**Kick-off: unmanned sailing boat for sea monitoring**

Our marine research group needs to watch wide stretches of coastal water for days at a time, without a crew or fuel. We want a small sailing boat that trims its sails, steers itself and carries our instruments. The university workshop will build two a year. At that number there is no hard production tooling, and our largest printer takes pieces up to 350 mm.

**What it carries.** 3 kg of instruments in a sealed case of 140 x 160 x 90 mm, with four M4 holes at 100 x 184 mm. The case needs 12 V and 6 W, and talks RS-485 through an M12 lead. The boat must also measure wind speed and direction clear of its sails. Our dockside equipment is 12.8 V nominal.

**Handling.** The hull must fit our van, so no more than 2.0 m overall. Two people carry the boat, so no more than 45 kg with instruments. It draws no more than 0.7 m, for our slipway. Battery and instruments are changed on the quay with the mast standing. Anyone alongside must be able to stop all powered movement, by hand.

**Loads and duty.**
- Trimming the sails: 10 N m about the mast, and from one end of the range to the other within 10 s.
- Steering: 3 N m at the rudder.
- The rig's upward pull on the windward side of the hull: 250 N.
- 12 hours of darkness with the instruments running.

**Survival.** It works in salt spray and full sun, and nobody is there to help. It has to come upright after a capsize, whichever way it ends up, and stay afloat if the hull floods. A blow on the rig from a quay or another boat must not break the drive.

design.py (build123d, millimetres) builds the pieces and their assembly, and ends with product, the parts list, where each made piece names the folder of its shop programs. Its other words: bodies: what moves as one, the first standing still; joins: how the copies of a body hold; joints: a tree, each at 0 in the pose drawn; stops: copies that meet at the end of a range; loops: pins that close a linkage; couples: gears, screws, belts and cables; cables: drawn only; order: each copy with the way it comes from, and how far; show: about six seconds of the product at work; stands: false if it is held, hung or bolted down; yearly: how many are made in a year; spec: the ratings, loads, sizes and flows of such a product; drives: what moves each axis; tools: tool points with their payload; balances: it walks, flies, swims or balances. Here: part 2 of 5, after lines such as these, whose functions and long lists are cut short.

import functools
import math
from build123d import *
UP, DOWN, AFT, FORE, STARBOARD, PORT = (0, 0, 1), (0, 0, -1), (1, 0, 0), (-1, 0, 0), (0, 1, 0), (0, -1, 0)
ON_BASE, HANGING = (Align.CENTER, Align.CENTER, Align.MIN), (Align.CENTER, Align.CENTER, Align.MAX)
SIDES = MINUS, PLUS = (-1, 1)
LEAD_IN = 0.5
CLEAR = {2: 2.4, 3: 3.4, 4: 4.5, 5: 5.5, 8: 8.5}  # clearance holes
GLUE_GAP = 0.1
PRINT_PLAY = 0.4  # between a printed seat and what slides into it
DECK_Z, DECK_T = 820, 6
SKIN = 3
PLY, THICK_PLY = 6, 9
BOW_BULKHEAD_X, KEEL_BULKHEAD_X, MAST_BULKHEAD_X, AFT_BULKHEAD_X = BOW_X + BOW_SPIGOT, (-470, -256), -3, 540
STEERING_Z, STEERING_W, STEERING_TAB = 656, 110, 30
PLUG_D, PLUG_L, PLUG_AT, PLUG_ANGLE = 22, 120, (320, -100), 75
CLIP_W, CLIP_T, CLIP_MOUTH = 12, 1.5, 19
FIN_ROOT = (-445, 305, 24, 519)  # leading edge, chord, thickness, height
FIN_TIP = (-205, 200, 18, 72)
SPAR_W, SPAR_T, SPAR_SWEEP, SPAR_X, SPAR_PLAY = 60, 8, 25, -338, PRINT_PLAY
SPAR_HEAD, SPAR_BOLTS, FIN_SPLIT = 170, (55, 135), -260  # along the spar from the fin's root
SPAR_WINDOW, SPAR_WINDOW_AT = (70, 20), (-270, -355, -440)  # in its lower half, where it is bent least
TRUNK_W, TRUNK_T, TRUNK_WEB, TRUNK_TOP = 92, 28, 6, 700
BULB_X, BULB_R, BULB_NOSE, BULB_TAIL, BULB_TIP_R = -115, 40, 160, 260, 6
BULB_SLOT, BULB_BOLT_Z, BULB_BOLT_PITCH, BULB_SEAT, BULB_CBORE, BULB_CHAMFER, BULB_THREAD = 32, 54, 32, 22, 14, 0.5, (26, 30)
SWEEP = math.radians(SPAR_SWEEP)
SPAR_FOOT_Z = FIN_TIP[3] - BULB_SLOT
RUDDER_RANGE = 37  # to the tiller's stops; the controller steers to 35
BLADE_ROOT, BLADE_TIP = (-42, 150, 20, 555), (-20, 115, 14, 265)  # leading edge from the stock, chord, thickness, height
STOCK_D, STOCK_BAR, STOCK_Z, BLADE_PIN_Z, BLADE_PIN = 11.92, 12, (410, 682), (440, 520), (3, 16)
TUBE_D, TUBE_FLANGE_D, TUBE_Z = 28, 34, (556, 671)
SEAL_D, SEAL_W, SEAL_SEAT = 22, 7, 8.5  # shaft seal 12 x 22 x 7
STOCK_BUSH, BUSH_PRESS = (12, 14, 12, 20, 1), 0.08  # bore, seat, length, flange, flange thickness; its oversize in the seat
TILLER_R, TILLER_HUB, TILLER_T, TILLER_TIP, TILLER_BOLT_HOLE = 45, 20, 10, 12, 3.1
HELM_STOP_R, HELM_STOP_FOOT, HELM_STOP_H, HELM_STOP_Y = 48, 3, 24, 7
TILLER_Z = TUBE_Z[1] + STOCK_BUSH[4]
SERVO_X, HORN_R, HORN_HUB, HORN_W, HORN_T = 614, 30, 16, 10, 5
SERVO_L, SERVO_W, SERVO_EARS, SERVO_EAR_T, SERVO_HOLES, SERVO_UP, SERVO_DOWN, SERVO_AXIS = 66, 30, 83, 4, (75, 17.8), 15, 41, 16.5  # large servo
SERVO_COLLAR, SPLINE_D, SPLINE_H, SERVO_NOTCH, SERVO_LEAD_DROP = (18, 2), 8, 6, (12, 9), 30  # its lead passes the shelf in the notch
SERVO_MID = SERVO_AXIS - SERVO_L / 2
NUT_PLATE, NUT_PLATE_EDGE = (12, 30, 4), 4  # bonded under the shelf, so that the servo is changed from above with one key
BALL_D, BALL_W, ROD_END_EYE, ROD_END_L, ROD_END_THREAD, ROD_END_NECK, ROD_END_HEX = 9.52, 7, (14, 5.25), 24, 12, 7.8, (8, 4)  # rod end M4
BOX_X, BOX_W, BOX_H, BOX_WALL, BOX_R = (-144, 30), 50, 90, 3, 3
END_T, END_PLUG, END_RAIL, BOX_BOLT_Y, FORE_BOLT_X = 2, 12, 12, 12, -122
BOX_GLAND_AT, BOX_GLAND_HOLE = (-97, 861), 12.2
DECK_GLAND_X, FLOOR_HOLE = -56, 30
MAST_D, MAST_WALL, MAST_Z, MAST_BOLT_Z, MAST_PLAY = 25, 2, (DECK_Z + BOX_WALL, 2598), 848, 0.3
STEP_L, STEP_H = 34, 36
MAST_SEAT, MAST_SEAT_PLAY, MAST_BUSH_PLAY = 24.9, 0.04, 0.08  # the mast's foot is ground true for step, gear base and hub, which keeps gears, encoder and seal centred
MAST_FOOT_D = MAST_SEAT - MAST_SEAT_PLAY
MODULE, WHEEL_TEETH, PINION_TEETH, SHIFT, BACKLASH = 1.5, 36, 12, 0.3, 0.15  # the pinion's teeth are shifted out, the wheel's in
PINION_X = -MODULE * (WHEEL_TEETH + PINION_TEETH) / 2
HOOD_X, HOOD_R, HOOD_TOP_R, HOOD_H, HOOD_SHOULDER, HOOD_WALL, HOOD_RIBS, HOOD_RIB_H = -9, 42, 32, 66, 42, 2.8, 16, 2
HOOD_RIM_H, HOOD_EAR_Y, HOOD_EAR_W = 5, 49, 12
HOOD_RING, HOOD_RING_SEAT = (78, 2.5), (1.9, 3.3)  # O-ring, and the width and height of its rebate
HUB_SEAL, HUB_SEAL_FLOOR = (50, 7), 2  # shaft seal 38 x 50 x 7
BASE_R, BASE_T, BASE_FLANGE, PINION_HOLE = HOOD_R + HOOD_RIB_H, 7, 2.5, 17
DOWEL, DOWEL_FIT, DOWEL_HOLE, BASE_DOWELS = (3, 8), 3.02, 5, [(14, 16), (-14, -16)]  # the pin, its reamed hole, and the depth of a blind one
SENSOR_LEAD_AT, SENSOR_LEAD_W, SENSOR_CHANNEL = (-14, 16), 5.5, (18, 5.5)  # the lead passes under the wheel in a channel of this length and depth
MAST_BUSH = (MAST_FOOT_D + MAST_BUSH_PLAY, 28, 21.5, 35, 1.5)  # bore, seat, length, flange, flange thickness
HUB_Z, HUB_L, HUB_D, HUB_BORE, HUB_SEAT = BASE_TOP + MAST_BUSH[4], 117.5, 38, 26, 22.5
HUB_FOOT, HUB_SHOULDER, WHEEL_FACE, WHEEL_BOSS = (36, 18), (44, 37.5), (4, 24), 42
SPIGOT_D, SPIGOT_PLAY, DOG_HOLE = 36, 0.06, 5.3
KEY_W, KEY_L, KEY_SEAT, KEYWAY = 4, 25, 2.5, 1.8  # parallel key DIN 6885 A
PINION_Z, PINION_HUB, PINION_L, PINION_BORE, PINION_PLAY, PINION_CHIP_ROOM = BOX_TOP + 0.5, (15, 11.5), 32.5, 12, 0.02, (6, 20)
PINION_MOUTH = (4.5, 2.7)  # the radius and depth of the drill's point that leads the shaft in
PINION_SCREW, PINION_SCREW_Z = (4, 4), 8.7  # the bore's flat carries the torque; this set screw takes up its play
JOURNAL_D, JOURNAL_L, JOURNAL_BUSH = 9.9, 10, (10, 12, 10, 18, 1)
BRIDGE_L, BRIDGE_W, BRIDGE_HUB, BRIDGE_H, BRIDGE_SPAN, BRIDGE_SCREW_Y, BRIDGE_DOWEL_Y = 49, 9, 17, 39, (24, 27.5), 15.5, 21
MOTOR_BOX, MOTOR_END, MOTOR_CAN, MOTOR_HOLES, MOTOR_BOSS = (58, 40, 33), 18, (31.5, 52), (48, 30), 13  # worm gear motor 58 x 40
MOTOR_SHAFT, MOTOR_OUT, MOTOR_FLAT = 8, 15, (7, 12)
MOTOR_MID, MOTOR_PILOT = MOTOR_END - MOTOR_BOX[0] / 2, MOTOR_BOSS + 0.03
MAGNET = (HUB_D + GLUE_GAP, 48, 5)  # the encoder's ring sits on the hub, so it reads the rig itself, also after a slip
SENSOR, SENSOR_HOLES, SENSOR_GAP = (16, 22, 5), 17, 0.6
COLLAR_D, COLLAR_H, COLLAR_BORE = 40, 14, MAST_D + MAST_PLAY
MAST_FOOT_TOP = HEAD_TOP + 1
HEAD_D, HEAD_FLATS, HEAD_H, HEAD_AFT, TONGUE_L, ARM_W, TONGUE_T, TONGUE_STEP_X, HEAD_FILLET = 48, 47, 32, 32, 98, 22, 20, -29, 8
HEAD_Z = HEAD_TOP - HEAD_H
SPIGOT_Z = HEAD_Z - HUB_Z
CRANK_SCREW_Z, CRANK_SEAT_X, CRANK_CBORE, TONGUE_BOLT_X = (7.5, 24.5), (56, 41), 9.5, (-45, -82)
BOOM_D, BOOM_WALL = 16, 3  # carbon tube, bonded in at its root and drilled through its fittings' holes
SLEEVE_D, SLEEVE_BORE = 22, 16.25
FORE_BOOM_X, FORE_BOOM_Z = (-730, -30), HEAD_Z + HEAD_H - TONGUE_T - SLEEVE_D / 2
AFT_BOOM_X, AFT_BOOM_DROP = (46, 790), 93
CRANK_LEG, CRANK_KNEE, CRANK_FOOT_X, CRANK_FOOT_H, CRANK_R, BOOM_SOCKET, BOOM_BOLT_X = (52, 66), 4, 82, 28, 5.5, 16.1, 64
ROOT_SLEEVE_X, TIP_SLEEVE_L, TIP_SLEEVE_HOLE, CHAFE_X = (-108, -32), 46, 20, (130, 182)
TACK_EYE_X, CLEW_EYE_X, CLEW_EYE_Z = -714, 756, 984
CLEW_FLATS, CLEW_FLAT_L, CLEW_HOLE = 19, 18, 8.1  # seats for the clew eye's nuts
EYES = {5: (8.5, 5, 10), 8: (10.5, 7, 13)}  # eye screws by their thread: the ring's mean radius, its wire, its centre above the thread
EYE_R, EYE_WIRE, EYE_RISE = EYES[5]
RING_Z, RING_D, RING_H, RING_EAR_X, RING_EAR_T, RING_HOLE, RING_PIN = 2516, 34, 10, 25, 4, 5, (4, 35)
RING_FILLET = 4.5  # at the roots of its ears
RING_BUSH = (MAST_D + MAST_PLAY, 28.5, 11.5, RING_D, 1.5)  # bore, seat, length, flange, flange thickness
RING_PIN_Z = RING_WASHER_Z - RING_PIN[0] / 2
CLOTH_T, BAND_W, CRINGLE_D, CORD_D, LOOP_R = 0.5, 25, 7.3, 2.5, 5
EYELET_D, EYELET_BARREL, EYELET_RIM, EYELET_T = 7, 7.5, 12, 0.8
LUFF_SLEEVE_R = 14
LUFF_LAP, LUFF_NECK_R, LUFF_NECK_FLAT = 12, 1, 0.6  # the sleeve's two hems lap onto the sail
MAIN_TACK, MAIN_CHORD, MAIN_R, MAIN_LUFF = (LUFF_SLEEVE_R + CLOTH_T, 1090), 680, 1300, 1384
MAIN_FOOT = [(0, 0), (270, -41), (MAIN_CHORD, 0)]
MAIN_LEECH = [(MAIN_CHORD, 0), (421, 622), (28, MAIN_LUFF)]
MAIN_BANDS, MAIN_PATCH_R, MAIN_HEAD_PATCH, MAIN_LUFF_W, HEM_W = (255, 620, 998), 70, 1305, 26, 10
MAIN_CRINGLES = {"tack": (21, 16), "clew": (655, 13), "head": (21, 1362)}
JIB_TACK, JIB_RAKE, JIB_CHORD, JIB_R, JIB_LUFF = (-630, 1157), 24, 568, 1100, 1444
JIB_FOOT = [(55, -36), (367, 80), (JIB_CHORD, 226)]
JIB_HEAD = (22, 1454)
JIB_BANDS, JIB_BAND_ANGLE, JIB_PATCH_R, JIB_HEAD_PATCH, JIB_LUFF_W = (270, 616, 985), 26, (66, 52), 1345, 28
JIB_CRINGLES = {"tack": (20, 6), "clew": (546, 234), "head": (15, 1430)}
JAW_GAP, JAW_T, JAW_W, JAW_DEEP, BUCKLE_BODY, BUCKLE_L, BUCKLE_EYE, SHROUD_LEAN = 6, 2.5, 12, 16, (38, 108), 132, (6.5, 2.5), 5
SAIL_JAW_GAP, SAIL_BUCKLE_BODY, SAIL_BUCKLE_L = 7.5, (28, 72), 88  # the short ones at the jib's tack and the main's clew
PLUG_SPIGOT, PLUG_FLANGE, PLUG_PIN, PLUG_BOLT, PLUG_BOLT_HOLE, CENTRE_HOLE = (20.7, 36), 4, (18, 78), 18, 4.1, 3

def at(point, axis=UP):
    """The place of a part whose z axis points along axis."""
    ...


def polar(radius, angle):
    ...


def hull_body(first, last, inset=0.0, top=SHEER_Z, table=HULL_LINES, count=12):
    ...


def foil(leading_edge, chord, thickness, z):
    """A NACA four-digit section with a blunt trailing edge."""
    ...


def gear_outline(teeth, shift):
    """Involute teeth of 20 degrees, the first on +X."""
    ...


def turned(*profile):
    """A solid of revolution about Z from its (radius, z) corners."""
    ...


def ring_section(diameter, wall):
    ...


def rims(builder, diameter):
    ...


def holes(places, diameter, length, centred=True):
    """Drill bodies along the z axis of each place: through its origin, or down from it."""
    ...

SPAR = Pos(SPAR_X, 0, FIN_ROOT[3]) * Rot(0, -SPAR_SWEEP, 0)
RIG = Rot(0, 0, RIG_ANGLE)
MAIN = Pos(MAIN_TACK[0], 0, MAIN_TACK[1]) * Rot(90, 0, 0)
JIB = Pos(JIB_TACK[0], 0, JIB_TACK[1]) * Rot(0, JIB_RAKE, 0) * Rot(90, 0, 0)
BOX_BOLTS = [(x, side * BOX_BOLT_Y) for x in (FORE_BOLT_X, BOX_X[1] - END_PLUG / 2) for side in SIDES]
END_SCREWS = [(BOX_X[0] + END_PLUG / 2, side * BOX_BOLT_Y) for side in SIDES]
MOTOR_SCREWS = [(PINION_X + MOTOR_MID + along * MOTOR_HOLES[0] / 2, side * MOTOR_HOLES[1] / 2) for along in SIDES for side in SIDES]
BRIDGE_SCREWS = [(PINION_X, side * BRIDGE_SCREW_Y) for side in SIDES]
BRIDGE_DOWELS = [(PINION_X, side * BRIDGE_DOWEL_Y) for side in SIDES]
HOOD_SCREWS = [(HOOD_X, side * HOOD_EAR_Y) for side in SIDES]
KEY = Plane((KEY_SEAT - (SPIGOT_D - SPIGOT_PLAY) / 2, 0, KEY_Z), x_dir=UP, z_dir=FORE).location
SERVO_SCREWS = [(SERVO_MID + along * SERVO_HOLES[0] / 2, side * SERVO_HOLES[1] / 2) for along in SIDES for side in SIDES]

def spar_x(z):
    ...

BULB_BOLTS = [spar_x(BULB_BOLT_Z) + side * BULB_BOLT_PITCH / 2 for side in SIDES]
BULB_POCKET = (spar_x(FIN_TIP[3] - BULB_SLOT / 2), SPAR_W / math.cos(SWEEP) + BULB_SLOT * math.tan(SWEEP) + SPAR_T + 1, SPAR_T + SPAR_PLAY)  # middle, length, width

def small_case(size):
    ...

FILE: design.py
def make_plug_clip():
    """It lies along Z like the plug; its adhesive foot faces +X."""
    r = PLUG_D / 2
    with BuildPart() as clip:
        with BuildSketch():
            Circle(r + CLIP_T)
            with Locations((r + CLIP_T / 2, 0)):
                Rectangle(CLIP_T, PLUG_D)
            Circle(r - 0.04, mode=Mode.SUBTRACT)
            Rectangle(PLUG_D, CLIP_MOUTH, align=(Align.MAX, Align.CENTER), mode=Mode.SUBTRACT)
        extrude(amount=CLIP_W / 2, both=True)
    return clip.part


# ================================================================ keel
def spar_slot():
    return Solid.make_box(SPAR_W + SPAR_PLAY, SPAR_T + SPAR_PLAY, 1000, Plane((-(SPAR_W + SPAR_PLAY) / 2, -(SPAR_T + SPAR_PLAY) / 2, SPAR_HEAD + 1 - 1000)))


def make_spar():
    to_spar = SPAR.inverse()
    foot = (SPAR_FOOT_Z - FIN_ROOT[3]) / math.cos(SWEEP)
    with BuildPart() as spar:
        with BuildSketch(Plane.XZ):
            Polygon(*[(side * SPAR_W / 2, foot - side * SPAR_W / 2 * math.tan(SWEEP)) for side in SIDES], (SPAR_W / 2, SPAR_HEAD), (-SPAR_W / 2, SPAR_HEAD), align=None)
            with Locations(*[(0, z) for z in SPAR_WINDOW_AT]):
                SlotOverall(*SPAR_WINDOW, rotation=90, mode=Mode.SUBTRACT)
        extrude(amount=SPAR_T / 2, both=True)
        add(holes([at((0, 0, z), PORT) for z in SPAR_BOLTS] + [to_spar * at((x, 0, BULB_BOLT_Z), PORT) for x in BULB_BOLTS], CLEAR[8], 20), mode=Mode.SUBTRACT)
    return spar.part


def fin_fairing(keep):
    """Half of the fin's span, along the spar; in two lengths to fit the printer"""
    with BuildPart() as fairing:
        add(SPAR.inverse() * Solid.make_loft([foil(*FIN_ROOT), foil(*FIN_TIP[:3], FIN_TIP[3] + 2 * GLUE_GAP)], ruled=True))
        split(bisect_by=Plane.XY.offset(FIN_SPLIT), keep=keep)
        add(spar_slot(), mode=Mode.SUBTRACT)
    return fairing.part


def make_upper_fin():
    return fin_fairing(Keep.TOP)


def make_lower_fin():
    return fin_fairing(Keep.BOTTOM)


def make_keel_box():
    first, last = KEEL_BULKHEAD_X[0] + PLY, KEEL_BULKHEAD_X[1]
    low, across = FIN_ROOT[3], TRUNK_W / 2 / math.cos(SWEEP)
    with BuildPart() as box:
        with BuildSketch(Plane.XZ):
            Polygon((spar_x(low) - across, low), (spar_x(low) + across, low), (spar_x(TRUNK_TOP) + across, TRUNK_TOP), (spar_x(TRUNK_TOP) - across, TRUNK_TOP), align=None)
            with Locations((first + TRUNK_WEB / 2, low), (last - TRUNK_WEB / 2, low)):
                Rectangle(TRUNK_WEB, TRUNK_TOP - low, align=(Align.CENTER, Align.MIN))
        extrude(amount=TRUNK_T / 2, both=True)
        with Locations((first, 0, low)):
            Box(last - first, TRUNK_WEB, TRUNK_TOP - low, align=(Align.MIN, Align.CENTER, Align.MIN))
        split(bisect_by=Plane.YZ.offset(first))
        add(hull_body(first - 10, last + 10, SKIN + GLUE_GAP, count=5), mode=Mode.INTERSECT)
        add(SPAR * spar_slot(), mode=Mode.SUBTRACT)
        add(holes([SPAR * at((0, 0, z), PORT) for z in SPAR_BOLTS], CLEAR[8], 2 * TRUNK_T), mode=Mode.SUBTRACT)
    return box.part


def bulb_body():
    """The bulb as cast, about its own axis X."""
    with BuildPart() as body:
        with BuildSketch():
            with BuildLine():
                EllipticalCenterArc((0, 0), BULB_NOSE, BULB_R, start_angle=90, arc_size=90)
                TangentArc((0, BULB_R), (BULB_TAIL, BULB_TIP_R), tangent=(1, 0))
                TangentArc((BULB_TAIL + BULB_TIP_R, 0), (BULB_TAIL, BULB_TIP_R), tangent=(0, 1))
                Line((-BULB_NOSE, 0), (BULB_TAIL + BULB_TIP_R, 0))
            make_face()
        revolve(axis=Axis.X)
    return body.part


def make_bulb():
    top = FIN_TIP[3] - BULB_R
    bolts = [(x - BULB_X, BULB_BOLT_Z - BULB_R) for x in BULB_BOLTS]
    with BuildPart() as bulb:
        add(bulb_body())
        split(bisect_by=Plane.XY.offset(top), keep=Keep.BOTTOM)
        with BuildSketch(Plane.XY.offset(top)):
            with Locations((BULB_POCKET[0] - BULB_X, 0)):
                SlotOverall(*BULB_POCKET[1:])
        extrude(amount=-BULB_SLOT, mode=Mode.SUBTRACT)
        add(holes([at((x, 0, z), PORT) for x, z in bolts], 8, BULB_THREAD[0], centred=False), mode=Mode.SUBTRACT)  # M8, to starboard of the slot
        add(holes([at((x, 0, z), PORT) for x, z in bolts], 6.8, BULB_THREAD[1], centred=False), mode=Mode.SUBTRACT)
        add(holes([at((x, 0, z), STARBOARD) for x, z in bolts], CLEAR[8], BULB_R, centred=False), mode=Mode.SUBTRACT)
        add(holes([at((x, -BULB_SEAT, z), STARBOARD) for x, z in bolts], BULB_CBORE, BULB_R, centred=False), mode=Mode.SUBTRACT)
        chamfer([edge for edge in bulb.edges(Select.LAST).filter_by(GeomType.BSPLINE) if edge.center().Y < -BULB_SEAT], BULB_CHAMFER)  # the mouths of both bolts' seats
    return bulb.part


# ================================================================ steering
def make_rudder_blade():
    with BuildPart() as blade:
        add(Solid.make_loft([foil(*BLADE_ROOT), foil(*BLADE_TIP)], ruled=True))
        add(holes([Pos(0, 0, BLADE_ROOT[3])], STOCK_BAR + PRINT_PLAY, BLADE_ROOT[3] - STOCK_Z[0], centred=False), mode=Mode.SUBTRACT)
        add(holes([at((0, 0, z), PORT) for z in BLADE_PIN_Z], BLADE_PIN[0] + 0.2, 40), mode=Mode.SUBTRACT)
    return blade.part


def stock_profile():
    r, (low, high) = STOCK_D / 2, STOCK_Z
    return [(0, low), (r - 0.3, low), (r, low + 1), (r, high - 1), (r - 0.3, high), (0, high)]


def make_rudder_stock():
    with BuildPart() as stock:
        add(turned(*stock_profile()))
        add(holes([at((0, 0, z), PORT) for z in BLADE_PIN_Z], BLADE_PIN[0], 20), mode=Mode.SUBTRACT)
        add(holes([at((0, 0, TILLER_Z + TILLER_T / 2), AFT)], TILLER_BOLT_HOLE, 20), mode=Mode.SUBTRACT)
    return stock.part


def make_rudder_tube():
    length, flange, c = TUBE_Z[1] - TUBE_Z[0], STEERING_Z - TUBE_Z[0], LEAD_IN
    r, rim, bush, seal = TUBE_D / 2, TUBE_FLANGE_D / 2, STOCK_BUSH[1] / 2, SEAL_D / 2
    return turned((r - c, 0), (r, c), (r, flange), (rim - c, flange), (rim, flange + c), (rim, length - c), (rim - c, length), (bush + c, length), (bush, length - c),
                  (bush, SEAL_SEAT + c), (bush + c, SEAL_SEAT), (seal, SEAL_SEAT), (seal, c), (seal + c, 0))


def tiller_outline():
    side = [(TILLER_HUB / 2, -TILLER_HUB / 2), (TILLER_HUB / 2, TILLER_HUB / 2), (TILLER_TIP / 2, TILLER_R + TILLER_TIP / 2)]
    with BuildSketch() as outline:
        Polygon(*side, *[(-x, y) for x, y in side[::-1]], align=None)
        fillet(outline.vertices(), 4)
    return outline.sketch


def make_tiller():
    with BuildPart() as tiller:
        extrude(tiller_outline(), amount=TILLER_T)
        with Locations((0, 0, TILLER_T)):
            Hole(STOCK_BAR / 2)
        chamfer(rims(tiller, STOCK_BAR), LEAD_IN)
        with Locations((0, TILLER_R, TILLER_T)):
            Hole(2)  # M4
        add(holes([at((0, 0, TILLER_T / 2), AFT)], TILLER_BOLT_HOLE, 2 * TILLER_HUB), mode=Mode.SUBTRACT)
    return tiller.part


def make_tiller_stop():
    """Two lugs on a ring round the rudder tube; the tiller meets them before the linkage reaches its dead centre."""
    root, tip = (Vector(corner).rotate(Axis.Z, -RUDDER_RANGE) for corner in ((TILLER_HUB / 2, TILLER_HUB / 2), (TILLER_TIP / 2, TILLER_R + TILLER_TIP / 2)))
    with BuildPart() as stop:
        Cylinder(HELM_STOP_R, HELM_STOP_FOOT, align=ON_BASE)
        with BuildSketch():
            with Locations((0, HELM_STOP_Y)):
                Rectangle(2 * HELM_STOP_R, tip.Y - HELM_STOP_Y, align=(Align.CENTER, Align.MIN))
            Circle(HELM_STOP_R, mode=Mode.INTERSECT)
            Polygon((root.X, root.Y), (tip.X, tip.Y), (-tip.X, tip.Y), (-root.X, root.Y), align=None, mode=Mode.SUBTRACT)
        extrude(amount=HELM_STOP_H)
        with Locations((0, 0, HELM_STOP_H)):
            Hole((TUBE_FLANGE_D + PRINT_PLAY) / 2)
    return stop.part


def make_servo_case():
    with BuildPart() as case:
        with Locations((SERVO_MID, 0, -SERVO_DOWN)):
            Box(SERVO_L, SERVO_W, SERVO_UP + SERVO_DOWN, align=ON_BASE)
        fillet(case.edges().filter_by(Axis.Z), 1)
        with BuildSketch():
            with Locations((SERVO_MID, 0)):
                RectangleRounded(SERVO_EARS, SERVO_W, 1.6)
            with Locations(*SERVO_SCREWS):
                Circle(CLEAR[4] / 2, mode=Mode.SUBTRACT)
        extrude(amount=SERVO_EAR_T)
        with Locations((0, 0, SERVO_UP)):
            Cylinder(SERVO_COLLAR[0] / 2, SERVO_COLLAR[1], align=ON_BASE)
        with Locations((0, 0, SERVO_UP + SERVO_COLLAR[1])):
            Hole(SPLINE_D / 2 + 0.05, 2)
    return case.part


def nut_plate_blank():
    """Its holes lie on the Y axis, and the servo toward -X."""
    with BuildPart() as plate:
        with BuildSketch():
            with Locations((NUT_PLATE[0] / 2 - NUT_PLATE_EDGE, 0)):
                RectangleRounded(*NUT_PLATE[:2], 2)
        extrude(amount=NUT_PLATE[2])
    return plate.part


def make_nut_plate():
    with BuildPart() as plate:
        add(nut_plate_blank())
        with Locations(*[(0, side * SERVO_HOLES[1] / 2, NUT_PLATE[2]) for side in SIDES]):
            Hole(2)  # M4
    return plate.part


def make_servo_output():
    low = SERVO_UP + SERVO_COLLAR[1]
    return turned((0, low - 2), (SPLINE_D / 2, low - 2), (SPLINE_D / 2, low + SPLINE_H), (2, low + SPLINE_H), (2, low - 1), (0, low - 1))


def make_servo_horn():
    low, top = SERVO_UP + SERVO_COLLAR[1] + 0.5, TILLER_Z + TILLER_T - STEERING_Z
    with BuildPart() as horn:
        with Locations((0, 0, low)):
            Cylinder(HORN_HUB / 2, top - low, align=ON_BASE)
        with BuildSketch(Plane.XY.offset(top)):
            with Locations((0, HORN_R / 2)):
                SlotCenterToCenter(HORN_R, HORN_W, rotation=90)
        extrude(amount=-HORN_T)
        with Locations((0, 0, low)):
            Cylinder(SPLINE_D / 2, SPLINE_H - 0.5, align=ON_BASE, mode=Mode.SUBTRACT)  # 15-tooth spline
        with Locations((0, 0, top)):
            Hole(CLEAR[4] / 2)
        with Locations((0, HORN_R, top)):
            Hole(2)  # M4
    return horn.part


def make_rod_end():
    """The ball's bore along Y, the shank toward -Z."""
    eye, width = ROD_END_EYE
    with BuildPart() as body:
        Cylinder(eye / 2, width, rotation=(90, 0, 0))
        fillet(body.edges().filter_by(GeomType.CIRCLE), width * 0.15)
        with BuildSketch(Plane.XY.offset(-ROD_END_L)):
            RegularPolygon(ROD_END_HEX[0] / 2, 6, major_radius=False)
        extrude(amount=ROD_END_HEX[1])
        with Locations((0, 0, -ROD_END_L)):
            Cylinder(ROD_END_NECK / 2, ROD_END_L - BALL_D / 4 - eye / 4, align=ON_BASE)
            Cylinder(2, ROD_END_THREAD, align=ON_BASE, mode=Mode.SUBTRACT)  # M4
        with Locations(*[at((0, side * width / 2, 0), PORT) for side in SIDES]):
            Cylinder(BALL_D * 0.35 + eye * 0.15, width * 0.1, mode=Mode.SUBTRACT)
        Sphere(BALL_D / 2 + 0.03, mode=Mode.SUBTRACT)
    return body.part


def make_rod_end_ball():
    with BuildPart() as ball:
        Sphere(BALL_D / 2)
        Box(BALL_D, BALL_W, BALL_D, mode=Mode.INTERSECT)
        Cylinder(2, BALL_W, rotation=(90, 0, 0), mode=Mode.SUBTRACT)
    return ball.part


# ================================================================ sail drive
def make_drive_box():
    with BuildPart() as box:
        with BuildSketch(Plane.YZ.offset(BOX_X[0])):
            with Locations((0, BOX_H / 2)):
                RectangleRounded(BOX_W, BOX_H, BOX_R)
                Rectangle(BOX_W - 2 * BOX_WALL, BOX_H - 2 * BOX_WALL, mode=Mode.SUBTRACT)
        extrude(amount=BOX_X[1] - BOX_X[0])
        for z, bores in ((BOX_H, DRIVE_BOX_TOP), (BOX_WALL, DRIVE_BOX_FLOOR)):
            for x, y, d in bores:
                with Locations((x, y, z)):
                    Cylinder(d / 2, BOX_WALL, align=HANGING, mode=Mode.SUBTRACT)
        add(holes([at((0, 0, MAST_BOLT_Z - DECK_Z), PORT)], CLEAR[5], 2 * BOX_W), mode=Mode.SUBTRACT)
        add(holes([at((BOX_GLAND_AT[0], 0, BOX_GLAND_AT[1] - DECK_Z), PORT)], BOX_GLAND_HOLE, 2 * BOX_W), mode=Mode.SUBTRACT)  # cable glands M12
    return box.part


DRIVE_BOX_TOP = [(0, 0, MAST_D + MAST_PLAY), (PINION_X, 0, MOTOR_PILOT), (*SENSOR_LEAD_AT, SENSOR_LEAD_W), *[(x, y, DOWEL_FIT) for x, y in BASE_DOWELS], *[(x, y, CLEAR[4]) for x, y in MOTOR_SCREWS + END_SCREWS]]
DRIVE_BOX_FLOOR = [(DECK_GLAND_X, 0, FLOOR_HOLE), *[(x, y, CLEAR[4]) for x, y in BOX_BOLTS]]


def make_box_end():
    """The plate lies below z = 0, its plug above. The aft one takes two deck bolts in its rail; the fore one goes in rail up, and comes off from outside."""
    width, height = BOX_W - 2 * BOX_WALL - PRINT_PLAY, BOX_H - 2 * BOX_WALL - PRINT_PLAY
    with BuildPart() as end:
        with BuildSketch():
            with Locations((0, BOX_H / 2)):
                RectangleRounded(BOX_W, BOX_H, BOX_R)
        extrude(amount=-END_T)
        with BuildSketch():
            with Locations((0, BOX_WALL)):
                RectangleRounded(width, height, 1.5, align=(Align.CENTER, Align.MIN))
            with Locations((0, BOX_WALL + END_RAIL)):
                Rectangle(width - 4, height - END_RAIL - 2, align=(Align.CENTER, Align.MIN), mode=Mode.SUBTRACT)
        extrude(amount=END_PLUG)
        chamfer(end.faces().sort_by(Axis.Z)[-1].outer_wire().edges(), LEAD_IN)
        add(holes([at((side * BOX_BOLT_Y, BOX_WALL, END_PLUG / 2), PORT) for side in SIDES], 5, END_RAIL - 1.5, centred=False), mode=Mode.SUBTRACT)  # heat-set inserts M4
    return end.part

def make_mast_step():
    """It seats the mast's foot, and keeps the mast bolt from drawing the box's walls in. Its bond cures with a mandrel through it and the gear base."""
    width = BOX_W - 2 * BOX_WALL - PRINT_PLAY
    with BuildPart() as step:
        Box(STEP_L, width, STEP_H, align=ON_BASE)
        chamfer(step.edges().filter_by(Axis.Z) + step.edges().filter_by(Axis.X), 2 * LEAD_IN)
        with Locations((0, 0, STEP_H)):
            CounterSinkHole(MAST_SEAT / 2, MAST_SEAT / 2 + 2 * LEAD_IN, counter_sink_angle=90)
        add(holes([at((0, 0, MAST_BOLT_Z - MAST_Z[0]), PORT)], CLEAR[5], 2 * width), mode=Mode.SUBTRACT)
    return step.part


def base_outline():
    with BuildSketch() as outline:
        with Locations((HOOD_X, 0)):
            Circle(BASE_R)
            SlotCenterToCenter(2 * HOOD_EAR_Y, HOOD_EAR_W, rotation=90)
        fillet([v for v in outline.vertices() if abs(math.hypot(v.X - HOOD_X, v.Y) - BASE_R) < 0.01 and abs(v.Y) > 1], 5.5)
    return outline.sketch


def make_gear_base():
    """The floor of the gear case: dowelled to the box, it places the bridge and carries the hood on its spigot."""
    with BuildPart() as base:
        extrude(base_outline(), amount=BASE_FLANGE)
        with Locations((HOOD_X, 0)):
            Cylinder(HOOD_RING[0] / 2, BASE_T, align=ON_BASE)
        chamfer(base.faces().sort_by(Axis.Z)[-1].edges(), LEAD_IN)
        for places, d, depth in (([(0, 0)], MAST_SEAT, None), ([(PINION_X, 0)], PINION_HOLE, None), (MOTOR_SCREWS[2:] + HOOD_SCREWS, CLEAR[4], None), ([SENSOR_LEAD_AT], SENSOR_LEAD_W, None),
                                 (BASE_DOWELS, DOWEL_FIT, None), (BRIDGE_DOWELS, DOWEL_FIT, DOWEL_HOLE), (BRIDGE_SCREWS, 4, None)):  # M4
            with Locations(*[(x, y, BASE_T) for x, y in places]):
                Hole(d / 2, depth)
        chamfer(max(rims(base, MAST_SEAT), key=lambda rim: rim.arc_center.Z), LEAD_IN)
        with BuildSketch(Plane.XY.offset(BASE_T)):
            add(sensor_channel())
        extrude(amount=-SENSOR_CHANNEL[1], mode=Mode.SUBTRACT)
    return base.part


def sensor_channel():
    with BuildSketch() as channel:
        with Locations((SENSOR_LEAD_AT[0], SENSOR_LEAD_AT[1] + SENSOR_CHANNEL[0] / 2)):
            SlotCenterToCenter(SENSOR_CHANNEL[0], SENSOR_LEAD_W, rotation=90)
    return channel.sketch


def make_gearmotor():
    with BuildPart() as gearbox:
        with Locations((MOTOR_MID, 0, 0)):
            Box(*MOTOR_BOX, align=HANGING)
        fillet(gearbox.edges().filter_by(Axis.Z), 3)
        with BuildSketch(Plane.XY.offset(-2)):  # the joint under the cover plate
            with Locations((MOTOR_MID, 0)):
                RectangleRounded(*MOTOR_BOX[:2], 3)
                RectangleRounded(MOTOR_BOX[0] - 0.8, MOTOR_BOX[1] - 0.8, 2.6, mode=Mode.SUBTRACT)
        extrude(amount=-0.4, mode=Mode.SUBTRACT)
        Cylinder(MOTOR_BOSS / 2, 1, align=ON_BASE)
        Cylinder(MOTOR_SHAFT / 2 + 0.05, 2 * MOTOR_BOX[2], mode=Mode.SUBTRACT)
        with Locations(*[(x - PINION_X, y, 0) for x, y in MOTOR_SCREWS]):
            Cylinder(2, 6, align=HANGING, mode=Mode.SUBTRACT)  # M4
    return gearbox.part


MOTOR_BACK = Vector(MOTOR_END - MOTOR_BOX[0] - MOTOR_CAN[1], 0, -MOTOR_BOX[2] / 2)
MOTOR_TAGS = [MOTOR_BACK + (-4, side * 0.33 * MOTOR_CAN[0], 0) for side in SIDES]


def make_gearmotor_can():
    with BuildPart() as can:
        with Locations(at(MOTOR_BACK, AFT)):
            Cylinder(MOTOR_CAN[0] / 2, MOTOR_CAN[1], align=ON_BASE)
        fillet(can.faces().sort_by(Axis.X)[0].edges(), 1.5)
        with Locations(at(MOTOR_BACK, AFT)):
            Cylinder(MOTOR_CAN[0] * 0.2, 2.4, align=HANGING)  # the rear bearing
    return can.part


def make_gearmotor_tags():
    with BuildPart() as tags:
        with Locations(*MOTOR_TAGS):
            Box(8, 0.5, 2.8)
            Cylinder(0.6, 3, rotation=(90, 0, 0), mode=Mode.SUBTRACT)
    return tags.part


def make_gearmotor_shaft():
    with BuildPart() as shaft:
        with Locations((0, 0, MOTOR_OUT)):
            Cylinder(MOTOR_SHAFT / 2, MOTOR_OUT + MOTOR_BOX[2], align=HANGING)
        chamfer(shaft.edges().filter_by(GeomType.CIRCLE), 0.4)
        with Locations((MOTOR_FLAT[0], 0, MOTOR_OUT)):
            Box(MOTOR_SHAFT, MOTOR_SHAFT, MOTOR_FLAT[1], align=HANGING, mode=Mode.SUBTRACT)
    return shaft.part


def pinion_bore():
    """The gear motor's D-shaft, 8 mm and 7 over its flat."""
    with BuildSketch() as bore:
        Circle((MOTOR_SHAFT + PINION_PLAY) / 2)
        with Locations((MOTOR_FLAT[0] + PINION_PLAY / 2, 0)):
            Rectangle(MOTOR_SHAFT, MOTOR_SHAFT, mode=Mode.SUBTRACT)
    return bore.sketch


def make_pinion():
    hub_r, stub_r, top = PINION_HUB[0] / 2, JOURNAL_D / 2, PINION_L + JOURNAL_L
    with BuildPart() as pinion:
        add(turned((0, 0), (hub_r - LEAD_IN, 0), (hub_r, LEAD_IN), (hub_r, PINION_HUB[1]), (0, PINION_HUB[1])))
        with BuildSketch(Plane.XY.offset(PINION_HUB[1])):
            add(gear_outline(PINION_TEETH, SHIFT))
        extrude(amount=PINION_L - PINION_HUB[1])
        extrude(pinion_bore(), amount=PINION_BORE, mode=Mode.SUBTRACT)
        Cylinder(PINION_CHIP_ROOM[0] / 2, PINION_CHIP_ROOM[1], align=ON_BASE, mode=Mode.SUBTRACT)
        Cone(PINION_MOUTH[0], 0, PINION_MOUTH[1], align=ON_BASE, mode=Mode.SUBTRACT)
        add(turned((0, PINION_L), (stub_r, PINION_L), (stub_r, top - LEAD_IN), (stub_r - LEAD_IN, top), (0, top)))
        add(holes([at((hub_r, 0, PINION_SCREW_Z), AFT)], PINION_SCREW[0], hub_r, centred=False), mode=Mode.SUBTRACT)  # M4
    return pinion.part


def bridge_outline():
    with BuildSketch() as outline:
        SlotOverall(BRIDGE_L, BRIDGE_W, rotation=90)
        Circle(BRIDGE_HUB / 2)
        fillet([v for v in outline.vertices() if abs(math.hypot(v.X, v.Y) - BRIDGE_HUB / 2) < 0.01 and abs(v.Y) > 1], 6)
    return outline.sketch


def make_pinion_bridge():
    """It bears the pinion's free end, which spares the motor's shaft the tooth force, and carries the angle sensor."""
    with BuildPart() as bridge:
        extrude(bridge_outline(), amount=BRIDGE_H)
        Box(2 * BRIDGE_HUB, *BRIDGE_SPAN, align=ON_BASE, mode=Mode.SUBTRACT)
        with Locations((0, 0, BRIDGE_H)):
            Hole(JOURNAL_BUSH[1] / 2)
            with GridLocations(0, 2 * BRIDGE_SCREW_Y, 1, 2):
                Hole(CLEAR[4] / 2)
            with GridLocations(0, SENSOR_HOLES, 1, 2):
                Hole(1, BRIDGE_H - BRIDGE_SPAN[1])  # M2
        with GridLocations(0, 2 * BRIDGE_DOWEL_Y, 1, 2):
            Cylinder(DOWEL_FIT / 2, DOWEL_HOLE, align=ON_BASE, mode=Mode.SUBTRACT)
        chamfer(min(rims(bridge, JOURNAL_BUSH[1]), key=lambda rim: rim.arc_center.Z), LEAD_IN)
    return bridge.part


def hub_profile():
    """Its outside from the foot up: the wheel's two seats, the shoulder, the seal's track and the rig head's spigot."""
    foot, land, spigot = ((d - SPIGOT_PLAY) / 2 for d in (HUB_FOOT[0], HUB_D, SPIGOT_D))
    r, rim, step, c = HUB_D / 2, HUB_SHOULDER[0] / 2, HUB_FOOT[1], LEAD_IN
    return [(foot - c, 0), (foot, c), (foot, step), (land - 0.3, step), (land, step + 0.3), (land, WHEEL_FACE[1]), (rim, WHEEL_FACE[1]),
            (rim, HUB_SHOULDER[1]), (r, HUB_SHOULDER[1]), (r, SPIGOT_Z - 1), (r - 0.3, SPIGOT_Z), (spigot, SPIGOT_Z), (spigot, HUB_L - c), (spigot - c, HUB_L)]


def make_rig_key():
    with BuildPart() as key:
        with BuildSketch():
            SlotOverall(KEY_L, KEY_W)
        extrude(amount=KEY_W)
    return key.part


def make_rig_hub():
    seat = MAST_BUSH[1] / 2
    end = [(seat + LEAD_IN, 0), (seat, LEAD_IN), (seat, HUB_SEAT), (HUB_BORE / 2, HUB_SEAT)]
    with BuildPart() as hub:
        add(turned(*hub_profile(), *[(r, HUB_L - z) for r, z in end], *end[::-1]))
        add(KEY * make_rig_key(), mode=Mode.SUBTRACT)
        add(holes([at((0, 0, SPIGOT_Z + HEAD_H / 2), PORT)], DOG_HOLE, 2 * HUB_D), mode=Mode.SUBTRACT)  # the tips of two screws keep the rig head on; the key drives it
    return hub.part


def wheel_bore():
    r, foot, (low, high) = HUB_D / 2, HUB_FOOT[0] / 2, WHEEL_FACE
    return [(r + LEAD_IN, high), (r, high - LEAD_IN), (r, low), (foot, low), (foot, 0)]


def make_sail_wheel():
    low, high = WHEEL_FACE
    with BuildPart() as wheel:
        Cylinder(WHEEL_BOSS / 2, low, align=ON_BASE)
        with BuildSketch(Plane.XY.offset(low)):
            add(gear_outline(WHEEL_TEETH, -SHIFT))
        extrude(amount=high - low)
        add(turned((0, high), *wheel_bore(), (0, 0)), mode=Mode.SUBTRACT)
    return wheel.part


def make_mast_bush():
    with BuildPart() as bush:
        add(turned(*bush_profile(*MAST_BUSH)))
    return bush.part


def hood_body(inset):
    r, top_r, height = HOOD_R - inset, HOOD_TOP_R - inset, HOOD_H - inset
    with BuildPart() as body:
        with BuildSketch(Plane.XZ):
            with BuildLine():
                TangentArc((r, HOOD_SHOULDER), (top_r, height), tangent=(0, 1))
                Polyline((top_r, height), (0, height), (0, BASE_FLANGE), (r, BASE_FLANGE), (r, HOOD_SHOULDER))
            make_face()
        revolve(axis=Axis.Z)
    return Pos(HOOD_X, 0) * body.part


def make_hood():
    """With its O-ring and the hub's seal it shuts the gears and the encoder in, in grease."""
    with BuildPart() as hood:
        with Locations((HOOD_X, 0, HOOD_H / 2)):
            with PolarLocations(HOOD_R - 5, HOOD_RIBS, start_angle=180 / HOOD_RIBS):
                Box(16, 3, HOOD_H)
        add(hood_body(-HOOD_RIB_H + 0.2), mode=Mode.INTERSECT)
        add(hood_body(0))
        with BuildSketch(Plane.XY.offset(BASE_FLANGE)):
            add(base_outline())
            with Locations(*HOOD_SCREWS):
                Circle(CLEAR[4] / 2, mode=Mode.SUBTRACT)
        extrude(amount=HOOD_RIM_H)
        add(hood_body(HOOD_WALL), mode=Mode.SUBTRACT)
        ring_r = HOOD_RING[0] / 2 + HOOD_RING_SEAT[0]
        with Locations((HOOD_X, 0, BASE_FLANGE)):
            add(turned((0, 0), (ring_r + LEAD_IN, 0), (ring_r, LEAD_IN), (ring_r, HOOD_RING_SEAT[1]), (0, HOOD_RING_SEAT[1])), mode=Mode.SUBTRACT)
        with Locations((0, 0, HOOD_H)):
            Cylinder(HUB_SEAL[0] / 2 + HOOD_WALL, HUB_SEAL[1] + HUB_SEAL_FLOOR, align=HANGING)
            CounterSinkHole(HUB_SEAL[0] / 2, HUB_SEAL[0] / 2 + LEAD_IN, HUB_SEAL[1], 90)
            Hole(HUB_D / 2 + 1)
    return hood.part


def make_angle_sensor():
    """The encoder's potted head, about the middle between its screws."""
    with BuildPart() as sensor:
        with Locations((-PINION_X - MAGNET[1] / 2 - SENSOR_GAP - SENSOR[0] / 2, 0)):
            add(small_case(SENSOR))
        with Locations(*[(0, side * SENSOR_HOLES / 2, SENSOR[2]) for side in SIDES]):
            Hole(CLEAR[2] / 2)
    return sensor.part


def mast_foot_profile():
    r, low = MAST_FOOT_D / 2, MAST_Z[0]
    return [(r - 0.4, low), (r, low + 2), (r, MAST_FOOT_TOP)]


def make_mast():
    (low, high), r = MAST_Z, MAST_D / 2
    with BuildPart() as mast:
        add(turned(*mast_foot_profile(), (r, MAST_FOOT_TOP), (r, high), (r - MAST_WALL, high), (r - MAST_WALL, low)))
        for z, d in MAST_HOLES:
            add(holes([at((0, 0, z), PORT)], d, 2 * MAST_D), mode=Mode.SUBTRACT)
    return mast.part


MAST_HOLES = [(MAST_BOLT_Z, 5.1), (RING_PIN_Z, RING_PIN[0]), (MAST_Z[1] - PLUG_BOLT, PLUG_BOLT_HOLE)]


def sleeve_profile(outside, bore, length):
    r, b, c = outside / 2, bore / 2, LEAD_IN
    return [(b + c, 0), (r - c, 0), (r, c), (r, length - c), (r - c, length), (b + c, length), (b, length - c), (b, c)]


def make_collar():
    with BuildPart() as collar:
        add(turned(*sleeve_profile(COLLAR_D, COLLAR_BORE, COLLAR_H)))
        add(holes([at((0, COLLAR_D / 2, COLLAR_H / 2), STARBOARD)], 5, COLLAR_D / 2, centred=False), mode=Mode.SUBTRACT)  # M5
    return collar.part


# ================================================================ rig
def head_outline():
    with BuildSketch() as outline:
        with Locations((HEAD_AFT, 0)):
            RectangleRounded(HEAD_AFT + TONGUE_L, ARM_W, 1, align=(Align.MAX, Align.CENTER))
        Circle(HEAD_D / 2)
        fillet([v for v in outline.vertices() if abs(math.hypot(v.X, v.Y) - HEAD_D / 2) < 0.01], HEAD_FILLET)
        Rectangle(3 * TONGUE_L, HEAD_FLATS, mode=Mode.INTERSECT)  # seats for the screws' heads
    return outline.sketch


def make_rig_head():
    with BuildPart() as head:
        extrude(head_outline(), amount=HEAD_H)
        with Locations((TONGUE_STEP_X, 0, 0)):
            Box(TONGUE_L, HEAD_D, HEAD_H - TONGUE_T, align=(Align.MAX, Align.CENTER, Align.MIN), mode=Mode.SUBTRACT)
        with Locations((0, 0, HEAD_H)):
            Hole(SPIGOT_D / 2)
        chamfer(rims(head, SPIGOT_D), LEAD_IN)
        Box(SPIGOT_D / 2 + KEYWAY, KEY_W, HEAD_H, align=(Align.MAX, Align.CENTER, Align.MIN), mode=Mode.SUBTRACT)
        with Locations(*[(x, 0, HEAD_H) for x in TONGUE_BOLT_X]):
            Hole(CLEAR[5] / 2)
        add(holes([at((HEAD_AFT, 0, z), AFT) for z in CRANK_SCREW_Z], 5, HEAD_AFT, centred=False), mode=Mode.SUBTRACT)  # M5
        add(holes([at((0, 0, HEAD_H / 2), PORT)], 5, 2 * HEAD_D), mode=Mode.SUBTRACT)  # M5
    return head.part


def crank_outline():
    """In (x, z), with z from the rig head's underside."""
    inner, outer = CRANK_LEG
    top, bottom = -AFT_BOOM_DROP + CRANK_FOOT_H / 2, -AFT_BOOM_DROP - CRANK_FOOT_H / 2
    corners = [(HEAD_AFT, 0), (inner, 0), (inner, top + 10), (AFT_BOOM_X[0], top), (AFT_BOOM_X[0], bottom), (CRANK_FOOT_X, bottom), (CRANK_FOOT_X, top), (outer, top),
               (outer, CRANK_KNEE), (outer + CRANK_KNEE - HEAD_H, HEAD_H), (HEAD_AFT, HEAD_H)]
    with BuildSketch() as outline:
        Polygon(*corners, align=None)
        fillet([v for v in outline.vertices() if v.X > HEAD_AFT + 1], CRANK_R)
    return outline.sketch


def make_boom_crank():
    with BuildPart() as crank:
        with BuildSketch(Plane.XZ):
            add(crank_outline())
        extrude(amount=ARM_W / 2, both=True)
        for z, seat in zip(CRANK_SCREW_Z, CRANK_SEAT_X):
            add(holes([at((seat, 0, z), AFT)], CLEAR[5], seat, centred=False) + holes([at((seat, 0, z), FORE)], CRANK_CBORE, seat, centred=False), mode=Mode.SUBTRACT)
        add(holes([at((BOOM_BOLT_X, 0, -AFT_BOOM_DROP), AFT)], BOOM_SOCKET, CRANK_FOOT_X), mode=Mode.SUBTRACT)
        add(holes([at((BOOM_BOLT_X, 0, -AFT_BOOM_DROP), PORT)], CLEAR[4], 2 * ARM_W), mode=Mode.SUBTRACT)
    return crank.part


FORE_BOOM_HOLES = [(x, UP, CLEAR[5]) for x in (*TONGUE_BOLT_X, TACK_EYE_X)]
AFT_BOOM_HOLES = [(BOOM_BOLT_X, PORT, CLEAR[4]), (CLEW_EYE_X, UP, CLEW_HOLE)]


def boom(ends, drilled):
    with BuildPart() as tube:
        with BuildSketch(Plane.YZ.offset(ends[0])):
            add(ring_section(BOOM_D, BOOM_WALL))
        extrude(amount=ends[1] - ends[0])
        for x, way, d in drilled:
            add(holes([at((x, 0, 0), way)], d, 2 * BOOM_D), mode=Mode.SUBTRACT)
    return tube.part


def make_fore_boom():
    return boom(FORE_BOOM_X, FORE_BOOM_HOLES)


def make_aft_boom():
    return boom(AFT_BOOM_X, AFT_BOOM_HOLES)


ROOT_SLEEVE = (ROOT_SLEEVE_X[1] - ROOT_SLEEVE_X[0], [x - ROOT_SLEEVE_X[0] for x in TONGUE_BOLT_X])
TIP_SLEEVE = (TIP_SLEEVE_L, [TIP_SLEEVE_HOLE])
CHAFE_SLEEVE = (CHAFE_X[1] - CHAFE_X[0], [], BOOM_D + PRINT_PLAY)


def boom_sleeve(length, bolts, bore=SLEEVE_BORE):
    with BuildPart() as sleeve:
        add(turned(*sleeve_profile(SLEEVE_D, bore, length)))
        for z in bolts:
            add(holes([at((0, 0, z), AFT)], CLEAR[5], 2 * SLEEVE_D), mode=Mode.SUBTRACT)
    return sleeve.part


def make_root_sleeve():
    return boom_sleeve(*ROOT_SLEEVE)


def make_tip_sleeve():
    return boom_sleeve(*TIP_SLEEVE)


def make_clew_sleeve():
    with BuildPart() as sleeve:
        add(boom_sleeve(TIP_SLEEVE_L, []))
        with Locations(*[(side * (CLEW_FLATS + SLEEVE_D) / 2, 0, TIP_SLEEVE_HOLE) for side in SIDES]):
            Box(SLEEVE_D, SLEEVE_D, CLEW_FLAT_L, mode=Mode.SUBTRACT)
        add(holes([at((0, 0, TIP_SLEEVE_HOLE), AFT)], CLEW_HOLE, 2 * SLEEVE_D), mode=Mode.SUBTRACT)
    return sleeve.part


def make_chafe_sleeve():
    return boom_sleeve(*CHAFE_SLEEVE)


def ring_outline():
    with BuildSketch() as outline:
        RectangleRounded(2 * RING_EAR_X + RING_H + 2, RING_EAR_T, 1)
        Circle(RING_D / 2)
        fillet([v for v in outline.vertices() if abs(math.hypot(v.X, v.Y) - RING_D / 2) < 0.01], RING_FILLET)
    return outline.sketch


def make_head_ring():
    """Both sails' heads hang from its ears."""
    with BuildPart() as ring:
        extrude(ring_outline(), amount=RING_H)
        with Locations((0, 0, RING_H)):
            Hole(RING_BUSH[1] / 2)
        add(holes([at((side * RING_EAR_X, 0, RING_H / 2), PORT) for side in SIDES], RING_HOLE, 2 * RING_EAR_T), mode=Mode.SUBTRACT)
        chamfer(rims(ring, RING_BUSH[1]) + rims(ring, RING_HOLE), LEAD_IN)
    return ring.part


def make_ring_bush():
    with BuildPart() as bush:
        add(turned(*bush_profile(*RING_BUSH)))
    return bush.part


# ================================================================ sails: the luff along Y, the chord along X, the belly toward -Z
MAIN_CAMBER, JIB_CAMBER = (MAIN_CHORD, MAIN_R), (JIB_CHORD, JIB_R)


def camber_centre(camber):
    return camber[0] / 2, math.sqrt(camber[1] ** 2 - camber[0] ** 2 / 4)


def on_cloth(camber, point):
    """A place in the middle of the cloth, its z axis square to it."""
    x, z = camber_centre(camber)
    normal = Vector(x - point[0], 0, math.sqrt((camber[1] - CLOTH_T / 2) ** 2 - (x - point[0]) ** 2))
    return Plane(Vector(x, point[1], z) - normal, x_dir=(normal.Z, 0, -normal.X), z_dir=normal).location


def cloth(outline, camber, layer, cringles):
    """Layer 0 is the sail, layer 1 a tape on its hollow face."""
    with BuildPart() as piece:
        with BuildSketch(Plane.XZ):
            with Locations(camber_centre(camber)):
                Circle(camber[1] - layer * CLOTH_T)
                Circle(camber[1] - (layer + 1) * CLOTH_T, mode=Mode.SUBTRACT)
        extrude(amount=2000, both=True)
        extrude(outline, amount=200, both=True, mode=Mode.INTERSECT)
        add(holes([on_cloth(camber, point) for point in cringles.values()], CRINGLE_D, 8 * CLOTH_T), mode=Mode.SUBTRACT)
    return piece.part


def share_out(sail, zones):
    """Each tape takes what is left of the sail within its zone."""
    left, shares = sail, {"cloth": sail.face()}
    for name, zone in zones.items():
        shares[name] = max((left & zone).faces(), key=lambda face: face.area)
        left = left - zone
    return shares


def hem(points):
    arc = Edge.make_three_point_arc(*points)
    return Pos(arc.arc_center) * (Circle(arc.radius + HEM_W) - Circle(arc.radius - HEM_W))


@functools.cache
def main_panels():
    with BuildSketch() as sail:
        with BuildLine():
            ThreePointArc(*MAIN_FOOT)
            ThreePointArc(*MAIN_LEECH)
            Polyline(MAIN_LEECH[-1], (0, MAIN_LUFF), MAIN_FOOT[0])
        make_face()
    return share_out(sail.sketch, {
        "tack patch": Pos(MAIN_FOOT[0]) * Circle(MAIN_PATCH_R),
        "clew patch": Pos(MAIN_FOOT[-1]) * Circle(MAIN_PATCH_R),
        "head patch": Pos(0, MAIN_HEAD_PATCH) * Rectangle(MAIN_CHORD, MAIN_CHORD, align=(Align.CENTER, Align.MIN)),
        "luff tape": Rectangle(2 * MAIN_LUFF_W, 3 * MAIN_LUFF),
        "foot tape": hem(MAIN_FOOT),
        "leech tape": hem(MAIN_LEECH),
        **{f"{name} band": Pos(0, y) * Rectangle(3 * MAIN_CHORD, BAND_W) for name, y in zip(("lower", "middle", "upper"), MAIN_BANDS)},
    })


@functools.cache
def jib_panels():
    with BuildSketch() as sail:
        with BuildLine():
            ThreePointArc(*JIB_FOOT)
            Polyline(JIB_FOOT[-1], JIB_HEAD, (0, JIB_LUFF), (0, 0), JIB_FOOT[0])
        make_face()
    level = lambda y: Pos(0, y) * Rot(0, 0, JIB_BAND_ANGLE)
    return share_out(sail.sketch, {
        "tack patch": Pos(JIB_CRINGLES["tack"][0], -JIB_CRINGLES["tack"][0]) * Circle(JIB_PATCH_R[0]),
        "clew patch": Pos(JIB_FOOT[-1]) * Circle(JIB_PATCH_R[1]),
        "head patch": level(JIB_HEAD_PATCH) * Rectangle(JIB_CHORD, JIB_CHORD, align=(Align.CENTER, Align.MIN)),
        "luff tape": Rectangle(2 * JIB_LUFF_W, 3 * JIB_LUFF),
        "foot tape": hem(JIB_FOOT),
        **{f"{name} band": level(y) * Rectangle(3 * JIB_CHORD, BAND_W) for name, y in zip(("lower", "middle", "upper"), JIB_BANDS)},
    })


def main_panel(name):
    return main_panels()[name], MAIN_CAMBER, name != "cloth", MAIN_CRINGLES


def jib_panel(name):
    return jib_panels()[name], JIB_CAMBER, name != "cloth", JIB_CRINGLES


def make_mainsail():
    return cloth(*main_panel("cloth"))


def make_jib():
    return cloth(*jib_panel("cloth"))


def make_main_tack_patch():
    return cloth(*main_panel("tack patch"))


def make_main_clew_patch():
    return cloth(*main_panel("clew patch"))


def make_main_head_patch():
    return cloth(*main_panel("head patch"))


def make_main_luff_tape():
    return cloth(*main_panel("luff tape"))


def make_main_foot_tape():
    return cloth(*main_panel("foot tape"))


def make_main_leech_tape():
    return cloth(*main_panel("leech tape"))


def make_main_lower_band():
    return cloth(*main_panel("lower band"))


def make_main_middle_band():
    return cloth(*main_panel("middle band"))


def make_main_upper_band():
    return cloth(*main_panel("upper band"))


def make_jib_tack_patch():
    return cloth(*jib_panel("tack patch"))


def make_jib_clew_patch():
    return cloth(*jib_panel("clew patch"))


def make_jib_head_patch():
    return cloth(*jib_panel("head patch"))


def make_jib_luff_tape():
    return cloth(*jib_panel("luff tape"))


def make_jib_foot_tape():
    return cloth(*jib_panel("foot tape"))


def make_jib_lower_band():
    return cloth(*jib_panel("lower band"))


def make_jib_middle_band():
    return cloth(*jib_panel("middle band"))


def make_jib_upper_band():
    return cloth(*jib_panel("upper band"))


def both_faces(sail, camber, tape):
    """A tape is sewn to each face of the sail."""
    normal = Plane(on_cloth(camber, (tape.bounding_box().center().X, 0))).z_dir
    return [RIG * sail * tape, RIG * sail * Pos(normal * (-2 * CLOTH_T)) * tape]


def mast_pocket(radius, height, arc):
    """Cloth rolled round the mast, open toward +X."""
    with BuildPart() as pocket:
        with BuildSketch(Plane.XZ.rotated((0, 0, 180 - arc / 2))):
            with Locations((radius, 0)):
                Rectangle(CLOTH_T, height, align=(Align.MIN, Align.MIN))
        revolve(axis=Axis.Z, revolution_arc=arc)
    return pocket.part


LUFF_ANGLE = math.degrees(math.asin((MAIN_CHORD - LUFF_LAP) / 2 / MAIN_R))
LUFF_HEM_END = polar(MAIN_TACK[0], -LUFF_ANGLE)[0] + LUFF_LAP
SLEEVE_BAND = (LUFF_SLEEVE_R + CLOTH_T, BAND_W, 330)
HEAD_BAND = (SLEEVE_BAND[0], MAIN_LUFF - MAIN_HEAD_PATCH, SLEEVE_BAND[2])


def luff_neck(side):
    """Where the sleeve turns out into a hem, with the sail along X: the centre of that bend, and the angle at which the cloth leaves the mast."""
    reach = LUFF_SLEEVE_R + CLOTH_T + LUFF_NECK_R
    y = polar(MAIN_TACK[0], -LUFF_ANGLE)[1] - CLOTH_T / 2 + side * (2.5 * CLOTH_T + LUFF_NECK_R)
    centre = Vector(math.sqrt(reach**2 + LUFF_NECK_FLAT**2 - y**2), y)
    return centre, math.degrees(math.atan2(y, centre.X) + side * math.atan2(LUFF_NECK_FLAT, reach))


def make_luff_sleeve():
    """It wraps the mast, and its hems are stitched through the sail and both luff tapes."""
    with BuildPart() as sleeve:
        with BuildSketch(Plane.XY.rotated((0, 0, LUFF_ANGLE))):
            with BuildLine():
                for side in SIDES:
                    centre, angle = luff_neck(side)
                    out, ends = Vector(polar(1, angle)), []
                    for r, neck_r in ((LUFF_SLEEVE_R, LUFF_NECK_R + CLOTH_T), (LUFF_SLEEVE_R + CLOTH_T, LUFF_NECK_R)):
                        ends.append((LUFF_HEM_END, centre.Y - side * neck_r))
                        ThreePointArc((-r, 0), (0, side * r), out * r)
                        flat = Line(out * r, centre - out * neck_r)
                        neck = TangentArc(flat @ 1, centre - (0, side * neck_r), tangent=flat % 1)
                        Line(neck @ 1, ends[-1])
                    Line(*ends)
            make_face()
        extrude(amount=MAIN_LUFF)
    return sleeve.part


def make_sleeve_band():
    return mast_pocket(*SLEEVE_BAND)


def make_head_band():
    return mast_pocket(*HEAD_BAND)


def lashing(first, first_d, second, second_d):
    """A loop of cord drawn tight through two eyes; each eye is a place whose z is its axis. Gives the loop's place and the distance between its two bends."""
    way = (second.position - first.position).normalized()
    start, end = (eye.position + way * side * (d / 2 - CORD_D / 2 + LOOP_R - 0.2) for eye, d, side in ((first, first_d, 1), (second, second_d, -1)))
    across = Plane(first).z_dir - way * Plane(first).z_dir.dot(way)
    return RIG * Plane((start + end) / 2, x_dir=way, z_dir=way.cross(across)).location, round((end - start).length, 1)


def hung(eye, d, cringle):
    """The place of a turnbuckle whose jaw hangs in an eye screw of thread d, and which points at a cringle."""
    ring_r, wire, rise = EYES[d]
    centre = eye.position + (0, 0, rise)
    way = Vector((cringle.position - centre).X, 0, (cringle.position - centre).Z).normalized()
    return Plane(centre + way * (ring_r - wire / 2 - 2.5), x_dir=(way.Z, 0, -way.X), z_dir=way).location


def make_eyelet():
    """As set, about the middle of three layers of cloth."""
    r, rim, grip = EYELET_D / 2, EYELET_RIM / 2, 1.5 * CLOTH_T
    side = [(EYELET_BARREL / 2, grip), (rim, grip), (rim - EYELET_T, grip + EYELET_T), (r + EYELET_T, grip + EYELET_T), (r, grip)]
    return turned(*side, *[(a, -z) for a, z in side[::-1]])


def make_loop(length):
    with BuildPart() as loop:
        with BuildLine() as path:
            for side in SIDES:
                Line((-length / 2, side * LOOP_R), (length / 2, side * LOOP_R))
                ThreePointArc((side * length / 2, LOOP_R), (side * (length / 2 + LOOP_R), 0), (side * length / 2, -LOOP_R))
        with BuildSketch(Plane(path.wire() @ 0, z_dir=path.wire() % 0)):
            Circle(CORD_D / 2)
        sweep(path=path.wire())
    return loop.part


def make_jib_sheet():
    """A loop through the jib's clew, round both sides of the luff sleeve and through the main's tack. It hauls the clew aft, and its knot sets the foot's camber; the lashing below holds the leech down."""
    clew, tack = JIB_CLEW_CRINGLE.position, (MAIN * on_cloth(MAIN_CAMBER, MAIN_CRINGLES["tack"])).position
    way = Vector((tack - clew).X, 0, (tack - clew).Z).normalized()
    plane = Plane(Vector(clew.X, 0, clew.Z) - way * clew.X / way.X, x_dir=way, z_dir=way.cross(Vector(STARBOARD)))
    fore, aft = (plane.to_local_coords(eye - way * side * (EYELET_D - CORD_D) / 2) for eye, side in zip((clew, tack), SIDES))
    half = SLEEVE_BAND[0] + CLOTH_T + CORD_D / 2
    port, starboard = ([(fore.X, fore.Y + side * LOOP_R), (-half / 2, side * half), (half / 2, side * half), (aft.X, aft.Y + side * LOOP_R)] for side in SIDES)
    with BuildPart() as sheet:
        with BuildLine(plane) as path:
            FilletPolyline(*port, *starboard[::-1], radius=LOOP_R, close=True)
        with BuildSketch(Plane(path.wire() @ 0, z_dir=path.wire() % 0)):
            Circle(CORD_D / 2)
        sweep(path=path.wire())
    return sheet.part


NUT_H = {3: 2.4, 4: 3.2, 5: 4.7, 8: 6.8}
TACK_EYE = Pos(TACK_EYE_X, 0, FORE_BOOM_Z + SLEEVE_D / 2 + NUT_H[5] + 2)
JIB_SHEET_EYE = Pos(TONGUE_BOLT_X[0], 0, HEAD_Z + HEAD_H + NUT_H[5] + 2)
CLEW_EYE = Pos(CLEW_EYE_X, 0, CLEW_EYE_Z - EYES[8][2])
EYE_CENTRE, EYE_D = at((0, 0, EYE_RISE), PORT), 2 * EYE_R - EYE_WIRE
TACK_CRINGLE, CLEW_CRINGLE = JIB * on_cloth(JIB_CAMBER, JIB_CRINGLES["tack"]), MAIN * on_cloth(MAIN_CAMBER, MAIN_CRINGLES["clew"])
JIB_CLEW_CRINGLE = JIB * on_cloth(JIB_CAMBER, JIB_CRINGLES["clew"])
TACK_BUCKLE, CLEW_BUCKLE = hung(TACK_EYE, 5, TACK_CRINGLE), hung(CLEW_EYE, 8, CLEW_CRINGLE)
BUCKLE_END, BUCKLE_EYE_D = at((0, 0, SAIL_BUCKLE_L), PORT), 2 * (BUCKLE_EYE[0] - BUCKLE_EYE[1])
LASHINGS = {
    "Jib tack lashing": lashing(TACK_CRINGLE, EYELET_D, TACK_BUCKLE * BUCKLE_END, BUCKLE_EYE_D),
    "Jib clew lashing": lashing(JIB_CLEW_CRINGLE, EYELET_D, JIB_SHEET_EYE * EYE_CENTRE, EYE_D),
    "Jib head lashing": lashing(JIB * on_cloth(JIB_CAMBER, JIB_CRINGLES["head"]), EYELET_D, at((-RING_EAR_X, 0, RING_Z + RING_H / 2), PORT), RING_HOLE),
    "Main clew lashing": lashing(CLEW_CRINGLE, EYELET_D, CLEW_BUCKLE * BUCKLE_END, BUCKLE_EYE_D),
    "Main head lashing": lashing(MAIN * on_cloth(MAIN_CAMBER, MAIN_CRINGLES["head"]), EYELET_D, at((RING_EAR_X, 0, RING_Z + RING_H / 2), PORT), RING_HOLE),
}
